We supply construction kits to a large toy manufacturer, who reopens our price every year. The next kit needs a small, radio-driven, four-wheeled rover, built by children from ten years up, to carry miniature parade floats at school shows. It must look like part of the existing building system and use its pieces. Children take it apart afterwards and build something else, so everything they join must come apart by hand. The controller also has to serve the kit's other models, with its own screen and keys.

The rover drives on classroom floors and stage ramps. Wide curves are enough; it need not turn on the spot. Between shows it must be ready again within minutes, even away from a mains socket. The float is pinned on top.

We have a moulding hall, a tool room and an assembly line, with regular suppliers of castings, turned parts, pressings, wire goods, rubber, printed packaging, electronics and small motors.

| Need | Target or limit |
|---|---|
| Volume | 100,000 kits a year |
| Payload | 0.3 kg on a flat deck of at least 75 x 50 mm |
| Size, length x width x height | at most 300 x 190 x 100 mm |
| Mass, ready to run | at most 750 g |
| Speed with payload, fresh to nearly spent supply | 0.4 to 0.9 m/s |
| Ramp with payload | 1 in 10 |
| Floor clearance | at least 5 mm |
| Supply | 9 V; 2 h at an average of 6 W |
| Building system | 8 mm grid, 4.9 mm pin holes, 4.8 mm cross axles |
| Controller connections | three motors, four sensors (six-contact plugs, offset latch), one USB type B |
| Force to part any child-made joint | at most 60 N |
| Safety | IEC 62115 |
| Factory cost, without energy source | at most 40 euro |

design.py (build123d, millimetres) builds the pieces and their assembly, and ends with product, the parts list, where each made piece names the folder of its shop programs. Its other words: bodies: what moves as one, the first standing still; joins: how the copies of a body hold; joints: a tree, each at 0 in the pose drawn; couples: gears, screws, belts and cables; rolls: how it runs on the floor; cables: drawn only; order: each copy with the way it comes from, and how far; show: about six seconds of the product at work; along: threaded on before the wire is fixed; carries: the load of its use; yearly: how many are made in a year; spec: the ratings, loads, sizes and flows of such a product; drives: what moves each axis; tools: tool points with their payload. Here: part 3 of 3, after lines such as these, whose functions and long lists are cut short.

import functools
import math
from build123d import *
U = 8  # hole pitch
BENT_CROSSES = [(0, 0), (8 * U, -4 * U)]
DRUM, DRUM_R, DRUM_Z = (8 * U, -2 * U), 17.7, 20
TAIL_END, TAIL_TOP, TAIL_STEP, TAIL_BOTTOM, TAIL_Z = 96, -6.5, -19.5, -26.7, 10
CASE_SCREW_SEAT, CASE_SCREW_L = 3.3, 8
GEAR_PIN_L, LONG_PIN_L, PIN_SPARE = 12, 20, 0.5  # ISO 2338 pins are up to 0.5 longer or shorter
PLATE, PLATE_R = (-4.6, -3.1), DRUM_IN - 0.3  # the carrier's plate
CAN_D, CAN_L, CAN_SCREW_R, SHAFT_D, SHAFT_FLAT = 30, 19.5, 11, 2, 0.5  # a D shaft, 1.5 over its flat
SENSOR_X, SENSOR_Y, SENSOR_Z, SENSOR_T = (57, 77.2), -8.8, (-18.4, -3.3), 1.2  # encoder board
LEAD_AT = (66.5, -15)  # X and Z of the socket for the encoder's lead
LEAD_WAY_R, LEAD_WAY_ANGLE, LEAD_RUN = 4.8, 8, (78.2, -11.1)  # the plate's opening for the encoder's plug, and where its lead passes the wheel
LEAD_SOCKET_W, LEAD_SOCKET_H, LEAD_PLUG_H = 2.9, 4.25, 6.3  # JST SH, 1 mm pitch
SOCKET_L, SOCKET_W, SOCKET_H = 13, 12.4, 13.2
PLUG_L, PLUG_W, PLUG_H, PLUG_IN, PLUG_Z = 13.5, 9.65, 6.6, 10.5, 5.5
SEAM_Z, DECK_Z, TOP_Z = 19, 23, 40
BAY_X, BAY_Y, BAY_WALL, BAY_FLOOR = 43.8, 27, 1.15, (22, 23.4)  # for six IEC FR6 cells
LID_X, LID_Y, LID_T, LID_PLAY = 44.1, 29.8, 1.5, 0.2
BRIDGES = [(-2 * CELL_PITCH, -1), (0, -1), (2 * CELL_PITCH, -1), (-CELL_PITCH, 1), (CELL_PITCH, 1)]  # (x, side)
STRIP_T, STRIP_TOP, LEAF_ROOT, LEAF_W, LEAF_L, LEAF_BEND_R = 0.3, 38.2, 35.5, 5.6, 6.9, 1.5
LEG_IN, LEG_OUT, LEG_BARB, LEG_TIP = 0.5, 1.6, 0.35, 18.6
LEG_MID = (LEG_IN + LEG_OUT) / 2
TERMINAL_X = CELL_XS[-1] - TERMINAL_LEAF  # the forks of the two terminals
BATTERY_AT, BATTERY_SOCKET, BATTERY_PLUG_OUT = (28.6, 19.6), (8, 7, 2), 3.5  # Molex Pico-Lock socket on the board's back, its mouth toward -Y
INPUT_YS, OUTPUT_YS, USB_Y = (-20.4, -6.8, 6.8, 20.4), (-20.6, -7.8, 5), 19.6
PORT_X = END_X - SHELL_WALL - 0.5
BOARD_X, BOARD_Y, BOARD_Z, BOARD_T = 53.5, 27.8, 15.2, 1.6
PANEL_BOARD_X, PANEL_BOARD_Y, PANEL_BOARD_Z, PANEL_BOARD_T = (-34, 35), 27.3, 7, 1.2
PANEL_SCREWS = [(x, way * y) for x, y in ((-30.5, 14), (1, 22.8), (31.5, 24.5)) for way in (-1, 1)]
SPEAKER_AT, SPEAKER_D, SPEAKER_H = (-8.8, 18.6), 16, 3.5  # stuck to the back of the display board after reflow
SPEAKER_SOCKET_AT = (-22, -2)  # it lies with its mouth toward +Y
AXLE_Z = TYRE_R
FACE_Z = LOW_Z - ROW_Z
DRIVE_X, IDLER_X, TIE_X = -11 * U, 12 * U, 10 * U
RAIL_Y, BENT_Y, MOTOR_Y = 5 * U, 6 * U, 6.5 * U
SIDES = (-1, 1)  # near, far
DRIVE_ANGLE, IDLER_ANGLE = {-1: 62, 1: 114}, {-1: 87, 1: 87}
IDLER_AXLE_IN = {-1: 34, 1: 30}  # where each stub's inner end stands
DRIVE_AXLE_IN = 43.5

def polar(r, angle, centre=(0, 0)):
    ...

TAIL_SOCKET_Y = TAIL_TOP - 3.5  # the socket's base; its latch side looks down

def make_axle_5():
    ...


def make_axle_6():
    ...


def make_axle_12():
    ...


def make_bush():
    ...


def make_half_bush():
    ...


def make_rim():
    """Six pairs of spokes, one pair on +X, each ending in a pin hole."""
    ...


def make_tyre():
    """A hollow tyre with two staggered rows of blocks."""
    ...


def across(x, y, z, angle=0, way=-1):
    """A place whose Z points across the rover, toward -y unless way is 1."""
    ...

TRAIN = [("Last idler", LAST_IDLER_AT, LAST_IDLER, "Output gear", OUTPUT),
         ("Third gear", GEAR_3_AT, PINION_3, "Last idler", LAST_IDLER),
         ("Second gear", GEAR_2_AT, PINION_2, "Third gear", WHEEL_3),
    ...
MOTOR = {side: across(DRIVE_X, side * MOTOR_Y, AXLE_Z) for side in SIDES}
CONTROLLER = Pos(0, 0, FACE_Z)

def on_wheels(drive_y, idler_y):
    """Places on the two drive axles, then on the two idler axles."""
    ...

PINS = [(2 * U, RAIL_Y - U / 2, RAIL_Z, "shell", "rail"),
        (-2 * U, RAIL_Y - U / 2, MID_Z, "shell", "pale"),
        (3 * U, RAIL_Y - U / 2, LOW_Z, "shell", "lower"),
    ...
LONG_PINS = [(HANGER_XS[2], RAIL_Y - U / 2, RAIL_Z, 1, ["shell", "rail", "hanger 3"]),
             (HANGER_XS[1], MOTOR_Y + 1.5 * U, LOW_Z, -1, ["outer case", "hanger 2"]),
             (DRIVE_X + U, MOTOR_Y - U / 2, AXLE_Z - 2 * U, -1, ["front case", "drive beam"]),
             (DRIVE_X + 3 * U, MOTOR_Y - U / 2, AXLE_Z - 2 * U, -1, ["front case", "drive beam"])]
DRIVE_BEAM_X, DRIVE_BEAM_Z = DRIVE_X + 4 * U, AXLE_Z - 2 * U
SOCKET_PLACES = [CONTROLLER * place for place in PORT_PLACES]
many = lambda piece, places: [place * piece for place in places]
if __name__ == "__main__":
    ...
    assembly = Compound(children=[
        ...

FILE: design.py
        *many(make_axle_12(), [across(DRIVE_BEAM_X - x, 6 * U, DRIVE_BEAM_Z - y) for x, y in BENT_CROSSES]),  # Axle 12
        *many(make_axle_5(), [across(DRIVE_X, side * DRIVE_AXLE_IN, AXLE_Z, -side * DRIVE_ANGLE[side], side) for side in SIDES]),  # Axle 5
        *many(make_axle_6(), [across(IDLER_X, side * IDLER_AXLE_IN[side], AXLE_Z, -side * IDLER_ANGLE[side], side) for side in SIDES]),  # Axle 6
        *many(make_half_bush(), [across(IDLER_X, side * (BENT_Y - U), AXLE_Z, -side * IDLER_ANGLE[side], side) for side in SIDES]),  # Half bush
        *many(make_bush(), [place * Pos(0, 0, -U / 2) for place in on_wheels(MOTOR_Y + 2 * U, BENT_Y + U)]),  # Bush
        *many(make_rim(), on_wheels(MOTOR_Y + 3 * U, BENT_Y + 2 * U)),  # Rim
        *many(make_tyre(), on_wheels(MOTOR_Y + 3 * U, BENT_Y + 2 * U)),  # Tyre
    ])


# ---------------------------------------------------------------- the product
DARK, PALE, GREY, BLACK = "#5d6368 plastic", "#dfe0e4 plastic", "#9a9fa3 plastic", "#141414 plastic"
WHITE, ORANGE, BLUE, YELLOW, NATURAL = "#f4f2ee plastic", "#f57f0a plastic", "#1c8fe6 plastic", "#f2d21b plastic", "#ece8dc plastic"
ABS, POM = "ABS", "acetal (POM)"
END = {-1: "near", 1: "far"}
UPWARD, ALONG = [0, 0, 1], [1, 0, 0]


def made(folder, material, finish, **more):
    return {"folder": folder, "material": material, "finish": finish, **more}


def bought(name, finish, material, grams, **more):
    return {"bought": name, "finish": finish, "material": material, "grams": grams, **more}


def copies(piece, side, each=1):
    """The copies of a piece on one side."""
    return [f"{piece}-{each * (side > 0) + k + 1}" for k in range(each)]


def one(piece, side, after=0):
    return f"{piece}-{after + 1 + (side > 0)}"


def numbers(piece, count):
    return [f"{piece}-{k + 1}" for k in range(count)]


def frame_of(side):
    """The copies that the pins of one side hold."""
    hangers = {f"hanger {k + 1}": name for k, name in enumerate(copies("Beam 3", side, 3))}
    return {"shell": "Face shell-1", "rail": one("Beam 15", side), "pale": one("Beam 9", side), "lower": one("Beam 11", side),
            "idler beam": one("Bent beam", side), "drive beam": one("Bent beam", side, 2), "tie": one("Beam 3", side, 6), **hangers,
            "front case": one("Front case", side), "outer case": one("Front case" if side < 0 else "Back case", side)}

def side_joins(side):
    frame, gear_pins, joins = frame_of(side), copies("Gear pin", side, 5), []
    for name, (_, y, _, inboard, outboard) in zip(copies("Pin", side, len(PINS)), PINS):
        half_in = inboard == "rail" and outboard.startswith("hanger")  # the lips stay inside the rail's bore
        joins += [[name, frame[inboard], "press" if half_in else "snap"], [name, frame[outboard], "snap"]]
    rail_pin, lug_pin, *low_pins = copies("Long pin", side, len(LONG_PINS))
    joins += [[rail_pin, frame["shell"], "snap"], [rail_pin, frame["rail"], "press"], [rail_pin, frame["hanger 3"], "press"],
              [lug_pin, frame["outer case"], "press"], [lug_pin, frame["hanger 2"], "snap"]]
    for name in low_pins:
        joins += [[name, frame["front case"], "snap"], [name, frame["drive beam"], "press"]]
    joins += [[one("Axle pin", side), frame["rail"], "snap"], [one("Axle pin", side), frame["idler beam"], "press"],
              [one("Stop pin", side), frame["pale"], "press"], [one("Stop pin", side), frame["shell"], "snap"],
              [one("Stop pin", side, 2), frame["idler beam"], "snap"],
              [one("Grey stop pin", side), frame["outer case"], "press"], [one("Grey stop pin", side), frame["hanger 3"], "snap"]]
    joins += [[name, frame["drive beam"], "press"] for name in numbers("Axle 12", 2)]
    joins += [[one("Axle 5", side), name, "press"] for name in (one("Output gear", side), one("Bush", side), one("Rim", side))]
    joins += [[one("Axle 6", side), name, "press"] for name in (one("Half bush", side), one("Bush", side, 2), one("Rim", side, 2))]
    joins += [[one("Tyre", side, k), one("Rim", side, k), "snap"] for k in (0, 2)]  # stretched over the flanges, it carries torque by friction alone
    joins += [[name, one("Output gear", side), "press"] for name in copies("Hub disc", side, 2)]
    joins += [[name, one("Carrier", side), "press"] for name in (gear_pins[-1], one("Motor socket", side), one("Encoder board", side))]
    joins += [[name, one("Back case", side), "press"] for name in (*gear_pins[:-1], one("Long gear pin", side))]
    joins += [[one("Encoder plug", side), one("Encoder socket", side), "press"], [one("Motor plug", side), one("Motor can", side), "press"]]  # sprung contacts that unplug by hand
    return joins + [[one("Motor pinion", side), one("Motor rotor", side), "press"], *[[one(piece, side), one("Encoder board", side), "solder"] for piece in ("Optical fork", "Encoder socket")],
                    [one("Plug", side), one("Motor socket", side), "snap"], [one("Plug", side, 2), one("Port socket", side, 1), "snap"]]


CONTACTS = numbers("Bridge contact", len(BRIDGES)) + ["Plus contact-1", "Minus contact-1"]
ON_MAIN_BOARD = numbers("Port socket", len(SOCKET_PLACES)) + ["USB socket-1", "Header socket-1"]
JOINS = [*[join for side in SIDES for join in side_joins(side)],
         *[[name, "Main board-1", "solder"] for name in ON_MAIN_BOARD + ["Battery socket-1"]],
         *[[name, "Display board-1", "solder"] for name in ("Display-1", "Speaker socket-1", "Pin header-1")], ["Speaker-1", "Display board-1", "glue"],
         *[[name, "Battery shell-1", "snap"] for name in CONTACTS + ["Battery lid-1"]],
         ["Pin header-1", "Header socket-1", "press"], *[[f"{lead} plug-1", f"{lead} socket-1", "press"] for lead in ("Battery", "Speaker")],  # sprung contacts that unplug by hand
         ["Axle 2-1", "Stop pin-3", "press"], ["Axle 2-1", "Joiner-1", "press"], ["Axle 7-1", "Joiner-1", "press"], ["Axle 7-1", "Stop pin-4", "press"]]


def body_of(piece, side):
    return f"{END[side]} " + {"Output gear": "drive wheel", "Motor pinion": "rotor"}.get(piece, piece.lower())


BODIES, JOINTS, COUPLES = {"chassis": []}, [], []
for side in SIDES:
    drive, idler = body_of("Output gear", side), f"{END[side]} idler wheel"
    BODIES[drive] = [one(piece, side) for piece in ("Output gear", "Axle 5", "Bush", "Rim", "Tyre")] + copies("Hub disc", side, 2)
    BODIES[idler] = [one("Axle 6", side), one("Half bush", side)] + [one(piece, side, 2) for piece in ("Bush", "Rim", "Tyre")]
    axes = {drive: (DRIVE_X, side * MOTOR_Y, AXLE_Z), idler: (IDLER_X, side * BENT_Y, AXLE_Z)}
    for piece, at, gear, mate, mate_gear in TRAIN:
        BODIES[body_of(piece, side)] = [one(piece, side)] + [one("Motor rotor", side)] * (piece == "Motor pinion")
        axes[body_of(piece, side)] = tuple((MOTOR[side] * Pos(*at)).position)
        COUPLES.append({"follows": body_of(piece, side), "drive": body_of(mate, side), "ratio": -mate_gear[1] / gear[1], "between": [one(piece, side), one(mate, side)]})
    JOINTS += [{"name": name, "type": "hinge", "on": "chassis", "moves": name, "at": list(at), "axis": [0, -1, 0]} for name, at in axes.items()]


def put(names, way=None, travel=30, **more):
    return {"put": [names] if isinstance(names, str) else list(names), **({"from": way, "travel": travel} if way else {}), **more}


def group(name, steps, way, travel):
    return [{"group": name, "steps": steps}, put("@" + name, way, travel)]


def controller_steps():
    down = [0, 0, -1]
    return [put("Face shell-1"), put(["Window-1", "Keypad-1"], UPWARD), put(["Output cap-1", "Input cap-1"], UPWARD),
            *group("display", [put("Display board-1"), put("Display-1", down), put(["Speaker socket-1", "Pin header-1", "Speaker-1"], UPWARD), put("Speaker plug-1", [0, 1, 0], 10)], UPWARD, 30),
            put(numbers("Board screw", len(PANEL_SCREWS)), UPWARD),
            *group("main board", [put("Main board-1"), put(ON_MAIN_BOARD, down), put("Battery socket-1", UPWARD)], UPWARD, 30),
            put("Battery plug-1", path=[[0, -8, 0], [0, 0, 20]]),
            *group("battery shell", [put("Battery shell-1"), put(CONTACTS, UPWARD)], UPWARD, 30),
            put(numbers("Shell screw", 4), UPWARD, 40), *[put(name, UPWARD) for name in numbers("Cell", 6)],
            put("Battery lid-1", [0, 0.7, 0.7], 30, turn={"at": [0, -LID_Y - 0.2, FACE_Z + TOP_Z - LID_T], "axis": ALONG, "angle": 20})]


def motor_steps(side):
    """The train is greased and laid into the back case; nothing on the carrier can drop off, since the fork keeps the encoder wheel on its pin."""
    front, back, below, name = [0, -1, 0], [0, 1, 0], [0, 0, -1], lambda piece: one(piece, side)
    pins, discs = copies("Gear pin", side, 5), copies("Hub disc", side, 2)
    carrier = [put(name("Carrier")), put(name("Motor socket"), ALONG),  # its two plugs are threaded through while the drum is empty
               put([name("Motor can"), name("Motor rotor")], front), put(copies("Motor screw", side, 2), back),
               *group(f"{END[side]} encoder", [put(name("Encoder board")), put([name("Optical fork"), name("Encoder socket")], below)], back, 30),
               put(name("Encoder wheel"), path=[[-2.2, 0, -4.4], [0, 20, 0]]), put(pins[-1], back), put(name("Motor pinion"), back),
               put(name("Motor plug"), front), put(name("Encoder plug"), below)]
    return [put(name("Back case")), put(pins[:-1] + [name("Long gear pin")], front),
            *[put(name(piece), front) for piece in ("First gear", "Idler gear", "Second gear", "Output gear", "Last idler", "Third gear")],
            *group(f"{END[side]} carrier", carrier, front, 45), put(name("Front case"), front, 40), put(copies("Case screw", side, 5), front),
            put(discs[0], front), put(discs[1], back)]


def drive_steps(side):
    """A motor with its hangers and its bent beam."""
    frame, out, inward = frame_of(side), [0, side, 0], [0, -side, 0]
    pins, long_pins = copies("Pin", side, len(PINS)), copies("Long pin", side, len(LONG_PINS))
    return [*group(f"{END[side]} motor", motor_steps(side), out, 50), put(copies("Beam 3", side, 3), UPWARD),
            put([long_pins[1], one("Grey stop pin", side), *pins[9:]], out), put(frame["tie"], out),
            put(pins[7:9] + long_pins[2:], inward), put(frame["drive beam"], inward)]


def rail_steps(side):
    frame, out, pins = frame_of(side), [0, side, 0], copies("Pin", side, len(PINS))
    return [put(pins[:4] + copies("Long pin", side, len(LONG_PINS))[:1], out), put([frame["rail"], frame["pale"], frame["lower"]], out),
            put(pins[4:7] + [one("Axle pin", side), one("Stop pin", side)], out)]


def wheel_steps(side):
    out, steps = [0, side, 0], []
    for after, axle_name in ((0, one("Axle 5", side)), (2, one("Axle 6", side))):
        steps += [put(axle_name, out, 55), put(one("Bush", side, after), out, 40),
                  *group(f"wheel {after + 1 + (side > 0)}", [put(one("Rim", side, after)), put(one("Tyre", side, after), out)], out, 40)]
    return steps + [put(one("Half bush", side), [0, -side, 0], 20)]


FAR_WAY, NEAR_WAY = [0, 1, 0], [0, -1, 0]
ORDER = [*controller_steps(), *rail_steps(-1), *rail_steps(1), put("Bent beam-1", NEAR_WAY),
         *group("cross tie", [put("Joiner-1"), put("Axle 2-1", NEAR_WAY), put("Axle 7-1", FAR_WAY), put("Stop pin-3", NEAR_WAY), put("Stop pin-4", FAR_WAY)], FAR_WAY, 25),
         put("Bent beam-2", FAR_WAY),
         *group("near drive", drive_steps(-1), NEAR_WAY, 50), put(numbers("Axle 12", 2), FAR_WAY), *group("far drive", drive_steps(1), FAR_WAY, 50),
         put(numbers("Plug", 4), ALONG, 15), *wheel_steps(-1), *wheel_steps(1)]

STRAND = 2.3


def flat_cable(path):
    """Three strands side by side through points (x, y, z, roll); at roll 0 the cable lies level."""
    points, strands = [Vector(p[:3]) for p in path], []
    ways = [Vector(ALONG), *[(b - a).normalized() for a, b in zip(points, points[2:])], -Vector(ALONG)]
    for k in (-1, 0, 1):
        shifts = [way.cross(Vector(UPWARD)).normalized().rotate(Axis((0, 0, 0), way), p[3]) * k * STRAND for way, p in zip(ways, path)]
        strands.append({"d": STRAND, "finish": "black rubber", "through": [["chassis", list(p + shift), list(way)] for p, shift, way in zip(points, shifts, ways)]})
    return strands


def wire(d, finish, place, path):
    """A lead through (point, direction) pairs in a unit's own frame."""
    at = lambda p: (place * Pos(*p)).position
    return {"d": d, "finish": finish, "through": [["chassis", list(at(p)), list(at(way) - at((0, 0, 0)))] for p, way in path]}


def motor_cable(side):
    plug_x, plug_z = DRIVE_X + TAIL_END + PLUG_L - PLUG_IN, AXLE_Z + TAIL_SOCKET_Y - PLUG_Z
    port_x, port_z = PORT_X + PLUG_L - PLUG_IN, FACE_Z + BOARD_Z - PLUG_Z
    rise = [(plug_x, MOTOR_Y, plug_z, 0), (20, 52, 28, 0), (31, 51, 35, 0), (44, 50, 42.5, 0), (56, 49, 49, 0), (66, 47, 55, 0), (77, 40, 56.5, 0)]
    loop = {-1: [(90, -28, 54, 30), (104, -16, 49, 70), (113, -4, 49, 90), (107, 4, 52, 90), (94, 3, 54, 80), (78, -4, 54, 45), (66, -7.6, 54, 10)],
            1: [(90, 34, 55.5, -20), (102, 29, 52, -60), (110, 21, 47, -90), (104, 13, 45, -90), (92, 12, 47, -70), (78, 9, 51.5, -30), (66, 5.6, 54, 0)]}
    return flat_cable([(x, side * y, z, roll) for x, y, z, roll in rise] + loop[side] + [(port_x, OUTPUT_YS[1 + (side > 0)], port_z, 0)])


def motor_leads(side):
    back, gap, top = TAIL_END - SOCKET_L, DRUM[0] + CAN_D / 2 + 0.6, PLATE[1] + CAN_L + 1
    leads = [wire(0.7, finish, MOTOR[side], [((back, y, 1), (-1, 0, 0)), ((gap, y, 4.4), (0, 0, 1)), ((gap, y, top - 2.4), (0, 0, 1)),
                                              ((gap - 2.4, y, top), (-1, 0, 0)), ((DRUM[0] + 11.8, y, top), (-1, 0, 0))])
             for y, finish in ((DRUM[1] + 1.2, "red plastic"), (DRUM[1] - 0.3, "black plastic"))]
    x, z = LEAD_AT
    return leads + [wire(1.1, "grey plastic", MOTOR[side], [((back, LEAD_RUN[1], -1.6), (-1, 0, 0)), ((*LEAD_RUN, -6.4), (0, 0, -1)), ((*LEAD_RUN, -TAIL_Z), (0, 0, -1)), ((LEAD_RUN[0], DRUM[1], z), (0, -1, 0)),
                                                             ((x + 5, -24, z), (-1, 0, 0)), ((x, -19, z), (0, 1, 0)), ((x, SENSOR_Y - LEAD_PLUG_H, z), (0, 1, 0))])]


def battery_lead(way, finish):
    """From a terminal's leg, where it is soldered before the shell is fitted, to the battery plug, in a loop that lets the shell be held beside the board."""
    x, z = way * (TERMINAL_X - LEG_MID), LEG_TIP + 1.4
    end = (BATTERY_AT[0] + way, BATTERY_AT[1] - BATTERY_SOCKET[1] / 2 - BATTERY_PLUG_OUT, BOARD_Z + BOARD_T + BATTERY_SOCKET[2] / 2)
    loop = [((way * 21, 19, z), (-way, -1, 0)), ((10 + 4 * way, 2, z), (0.4 - 0.4 * way, -1, 0)), ((21, -5 + 2 * way, z - 0.6 * way), (1, 0, 0)), ((end[0], 5, z - 1), (0, 1, 0))]
    return wire(1, finish, CONTROLLER, [((x, BAY_Y - STRIP_T, LEG_TIP + 0.8), (-way, -1, 0)), *loop, (end, (0, 1, 0))])


def speaker_lead(way, finish):
    """From the speaker's rim to its plug."""
    (x, y), z = SPEAKER_SOCKET_AT, PANEL_BOARD_Z + PANEL_BOARD_T + LEAD_SOCKET_W / 2
    rim = polar(SPEAKER_D / 2, 180 + 6 * way, SPEAKER_AT)
    return wire(0.6, finish, CONTROLLER, [((*rim, z), (-1, 0, 0)), ((x + way / 2, rim[1] - 5, z), (0, -1, 0)), ((x + way / 2, y + LEAD_PLUG_H, z), (0, -1, 0))])


# Supply rails:
#   VBAT 9 V from six FR6 cells, 1.6 A lasting and 3.2 A at peak, through the red and black leads, the battery plug, a resettable fuse (holds 1.85 A), a reverse-polarity guard and the power switch:
#     the H-bridges, the step-down converter, and a switched 20 mA feed on pin 1 of each sensor port
#   5 V, 0.5 A, from the step-down converter: the 3.3 V regulator, and through a 200 mA limiter the ports' pin 4 and so both encoders
#   3.3 V, 0.3 A, from a linear regulator on 5 V: both processors, the radio module, the display and the speaker's amplifier
# Near motor: bridge B, port B, near flat cable cores 1 and 2, motor socket, red and black leads, motor plug; its encoder: cores 3 to 6, the grey lead and the encoder plug, to the main processor
# Far motor: bridge C, port C, far flat cable, likewise; each bridge bears 4.1 A and chops at 1.5 A, where it loses 1 W and warms by 41 K
# Display, keys and amplifier: the pin header between the two boards; the speaker: its two leads and plug. There is no brake, fan or stop button: the middle key latches the supply on, and the back key has the helper let it go
# The reset button restarts the main processor; held for 4 s, it has the helper erase it and restore its boot loader
CABLES = [*[cable for side in SIDES for cable in motor_cable(side) + motor_leads(side)],
          *[lead(way, finish) for lead in (battery_lead, speaker_lead) for way, finish in ((1, "red plastic"), (-1, "black plastic"))]]

MOTOR_NAME = "brushed DC can motor 9 V 8200 rpm 30 x 19.5, 2 mm D shaft, with thermal fuse and suppression capacitor"
SOCKET_NAME = "6P6C modular socket, offset latch"
product = {
    "name": "Four-wheeled brick-built toy rover robot",
    "yearly": 100000,
    "pieces": {
        "Face shell": made("face_shell", ABS, PALE), "Battery shell": made("battery_shell", ABS, DARK), "Battery lid": made("battery_lid", ABS, DARK),
        "Output cap": made("output_cap", ABS, DARK), "Input cap": made("input_cap", ABS, DARK),
        "Window": made("window", "PC", "clear"), "Keypad": made("keypad", "silicone", ORANGE),
        "Main board": made("main_board", "FR4", "green"), "Display board": made("display_board", "FR4", "green"), "Encoder board": made("encoder_board", "FR4", "green"),
        **{f"{kind} contact": made(f"{kind.lower()}_contact", "stainless spring steel 301", "nickel", flexible=True) for kind in ("Bridge", "Plus", "Minus")},
        "Front case": made("front_case", ABS, PALE), "Back case": made("back_case", ABS, PALE), "Carrier": made("carrier", ABS, DARK),
        "Motor pinion": made("pinion", POM, NATURAL), "Idler gear": made("idler_gear", "PA6", BLACK), "First gear": made("first_gear", POM, NATURAL),
        "Second gear": made("second_gear", POM, NATURAL), "Third gear": made("third_gear", POM, NATURAL), "Last idler": made("last_idler", POM, NATURAL),
        "Output gear": made("output_gear", POM, ORANGE), "Hub disc": made("hub_disc", ABS, ORANGE), "Encoder wheel": made("encoder_wheel", POM, BLACK),
        "Beam 15": made("beam_15", ABS, DARK), "Beam 11": made("beam_11", ABS, DARK), "Beam 9": made("beam_9", ABS, WHITE), "Beam 3": made("beam_3", ABS, DARK),
        "Bent beam": made("bent_beam", ABS, DARK),
        "Pin": made("pin", POM, BLACK), "Long pin": made("long_pin", POM, BLACK), "Axle pin": made("axle_pin", POM, BLUE),
        "Stop pin": made("stop_pin", POM, BLACK), "Grey stop pin": made("stop_pin", POM, "#b4b4ae plastic"),
        **{f"Axle {n}": made(f"axle_{n}", POM, GREY if n == 7 else BLACK) for n in (2, 5, 6, 7, 12)},
        "Joiner": made("joiner", ABS, GREY), "Bush": made("bush", ABS, GREY), "Half bush": made("half_bush", ABS, YELLOW),
        "Rim": made("rim", ABS, WHITE), "Tyre": made("tyre", "TPE", "black rubber"),
        "Motor can": bought(MOTOR_NAME, "zinc steel", "steel", 44, threads=[{"male": False, "d": 2, "pitch": 0.4, "from": [0, y, 0], "to": [0, y, 4]} for y in (-CAN_SCREW_R, CAN_SCREW_R)]),
        "Motor rotor": bought(MOTOR_NAME, "steel", "steel", 0.6),  # the armature's mass is counted with the can
        "Optical fork": bought("two-channel slotted photo interrupter, quadrature encoder sensor 5 V", BLACK, "PC", 0.3),
        "Motor socket": bought(SOCKET_NAME + ", grooved for a panel, with plugged leads", BLACK, "PBT-GF30", 2), "Port socket": bought(SOCKET_NAME + ", board mount", BLACK, "PBT-GF30", 2),
        "Plug": bought("6P6C modular plug, offset latch, crimped on its flat cable", "clear", "PC", 1.2),
        "USB socket": bought("USB type B socket, board mount", "nickel", "brass", 3),
        "Battery socket": bought("Molex Pico-Lock 2.0 socket connector, 2 poles, 6.5 A", BLACK, "PA6-GF30", 0.2), "Battery plug": bought("Molex Pico-Lock 2.0 plug connector, 2 poles, crimped on its leads", BLACK, "PA6-GF30", 0.2),
        "Encoder socket": bought("JST SH socket connector, 4 poles, top entry", NATURAL, "PA6", 0.1), "Encoder plug": bought("JST SH plug connector, 4 poles, crimped on its lead", NATURAL, "PA6", 0.1),
        "Motor plug": bought("push-on tab plug connector, 2 poles, 3 A, crimped on its leads", NATURAL, "PA6", 0.2),
        "Display": bought("graphic LCD module 100 x 64, 3.3 V, SPI, with solder pins", "#39443c plastic", "glass", 11),
        "Speaker": bought("speaker 16 mm, 16 ohm 0.3 W, with leads and an adhesive back", BLACK, "steel", 2),
        "Speaker socket": bought("JST SH socket connector, 2 poles, side entry", NATURAL, "PA6", 0.1), "Speaker plug": bought("JST SH plug connector, 2 poles, crimped on its leads", NATURAL, "PA6", 0.1),
        "Pin header": bought("pin header connector 2 x 6, 2.54 mm", BLACK, "brass", 0.6), "Header socket": bought("low socket strip connector 2 x 6, 2.54 mm", BLACK, "brass", 0.6),  # brass contacts in plastic bodies
        "Cell": {"bought": "CELL AA", "grams": 15},  # lithium, IEC FR6: alkaline cells would last only about 1.5 h at 6 W
        "Case screw": {"bought": f"TAPPING 1.6x{CASE_SCREW_L}"},
        "Motor screw": {"bought": "ISO7045 M2x4"},  # with a nylon locking patch
        "Shell screw": {"bought": "TAPPING 2.2x9.5"}, "Board screw": {"bought": "TAPPING 2.2x6.5"},
        "Gear pin": {"bought": f"ISO2338 2x{GEAR_PIN_L}"}, "Long gear pin": {"bought": f"ISO2338 2x{LONG_PIN_L}"},
    },
    "bodies": BODIES,
    "joins": JOINS,
    "joints": JOINTS,
    "couples": COUPLES,
    # Teeth, pins and journals are greased (synthetic PTFE grease, 0.3 g a motor, none on the encoder), and pass 70 %. At 10.2 N mm an ampere, rated takes 0.55 A
    # and peak 1.5 A, at which the bridges chop, so that a blocked wheel gets 0.5 N m at most
    "drives": [{"joint": body_of("Output gear", side), "by": [one("Motor can", side), one("Motor rotor", side)], "rated": 0.17, "peak": 0.5, "speed": 1020, "brake": False} for side in SIDES],
    "tools": [{"on": "Battery lid-1", "at": [0, 0, FACE_Z + TOP_Z], "payload_kg": 0.3}],
    "rolls": {"along": [-1, 0, 0], "wheels": [[f"{END[side]} {kind} wheel", one("Tyre", side, after)] for kind, after in (("drive", 0), ("idler", 2)) for side in SIDES]},
    "cables": CABLES,
    "order": ORDER,
    "show": [{"move": {"roll": 260}, "seconds": 2.5}, {"move": {"roll": -130}, "seconds": 2.5}, {"move": {"roll": 0}, "seconds": 1}],
    "carries": [{"on": ["Battery lid-1"], "newtons": 3}],
    "spec": {"grams": 620, "volts": 9, "watts": 6, "run_hours": 2},  # the mass is an estimate, added up from the kit's parts
}
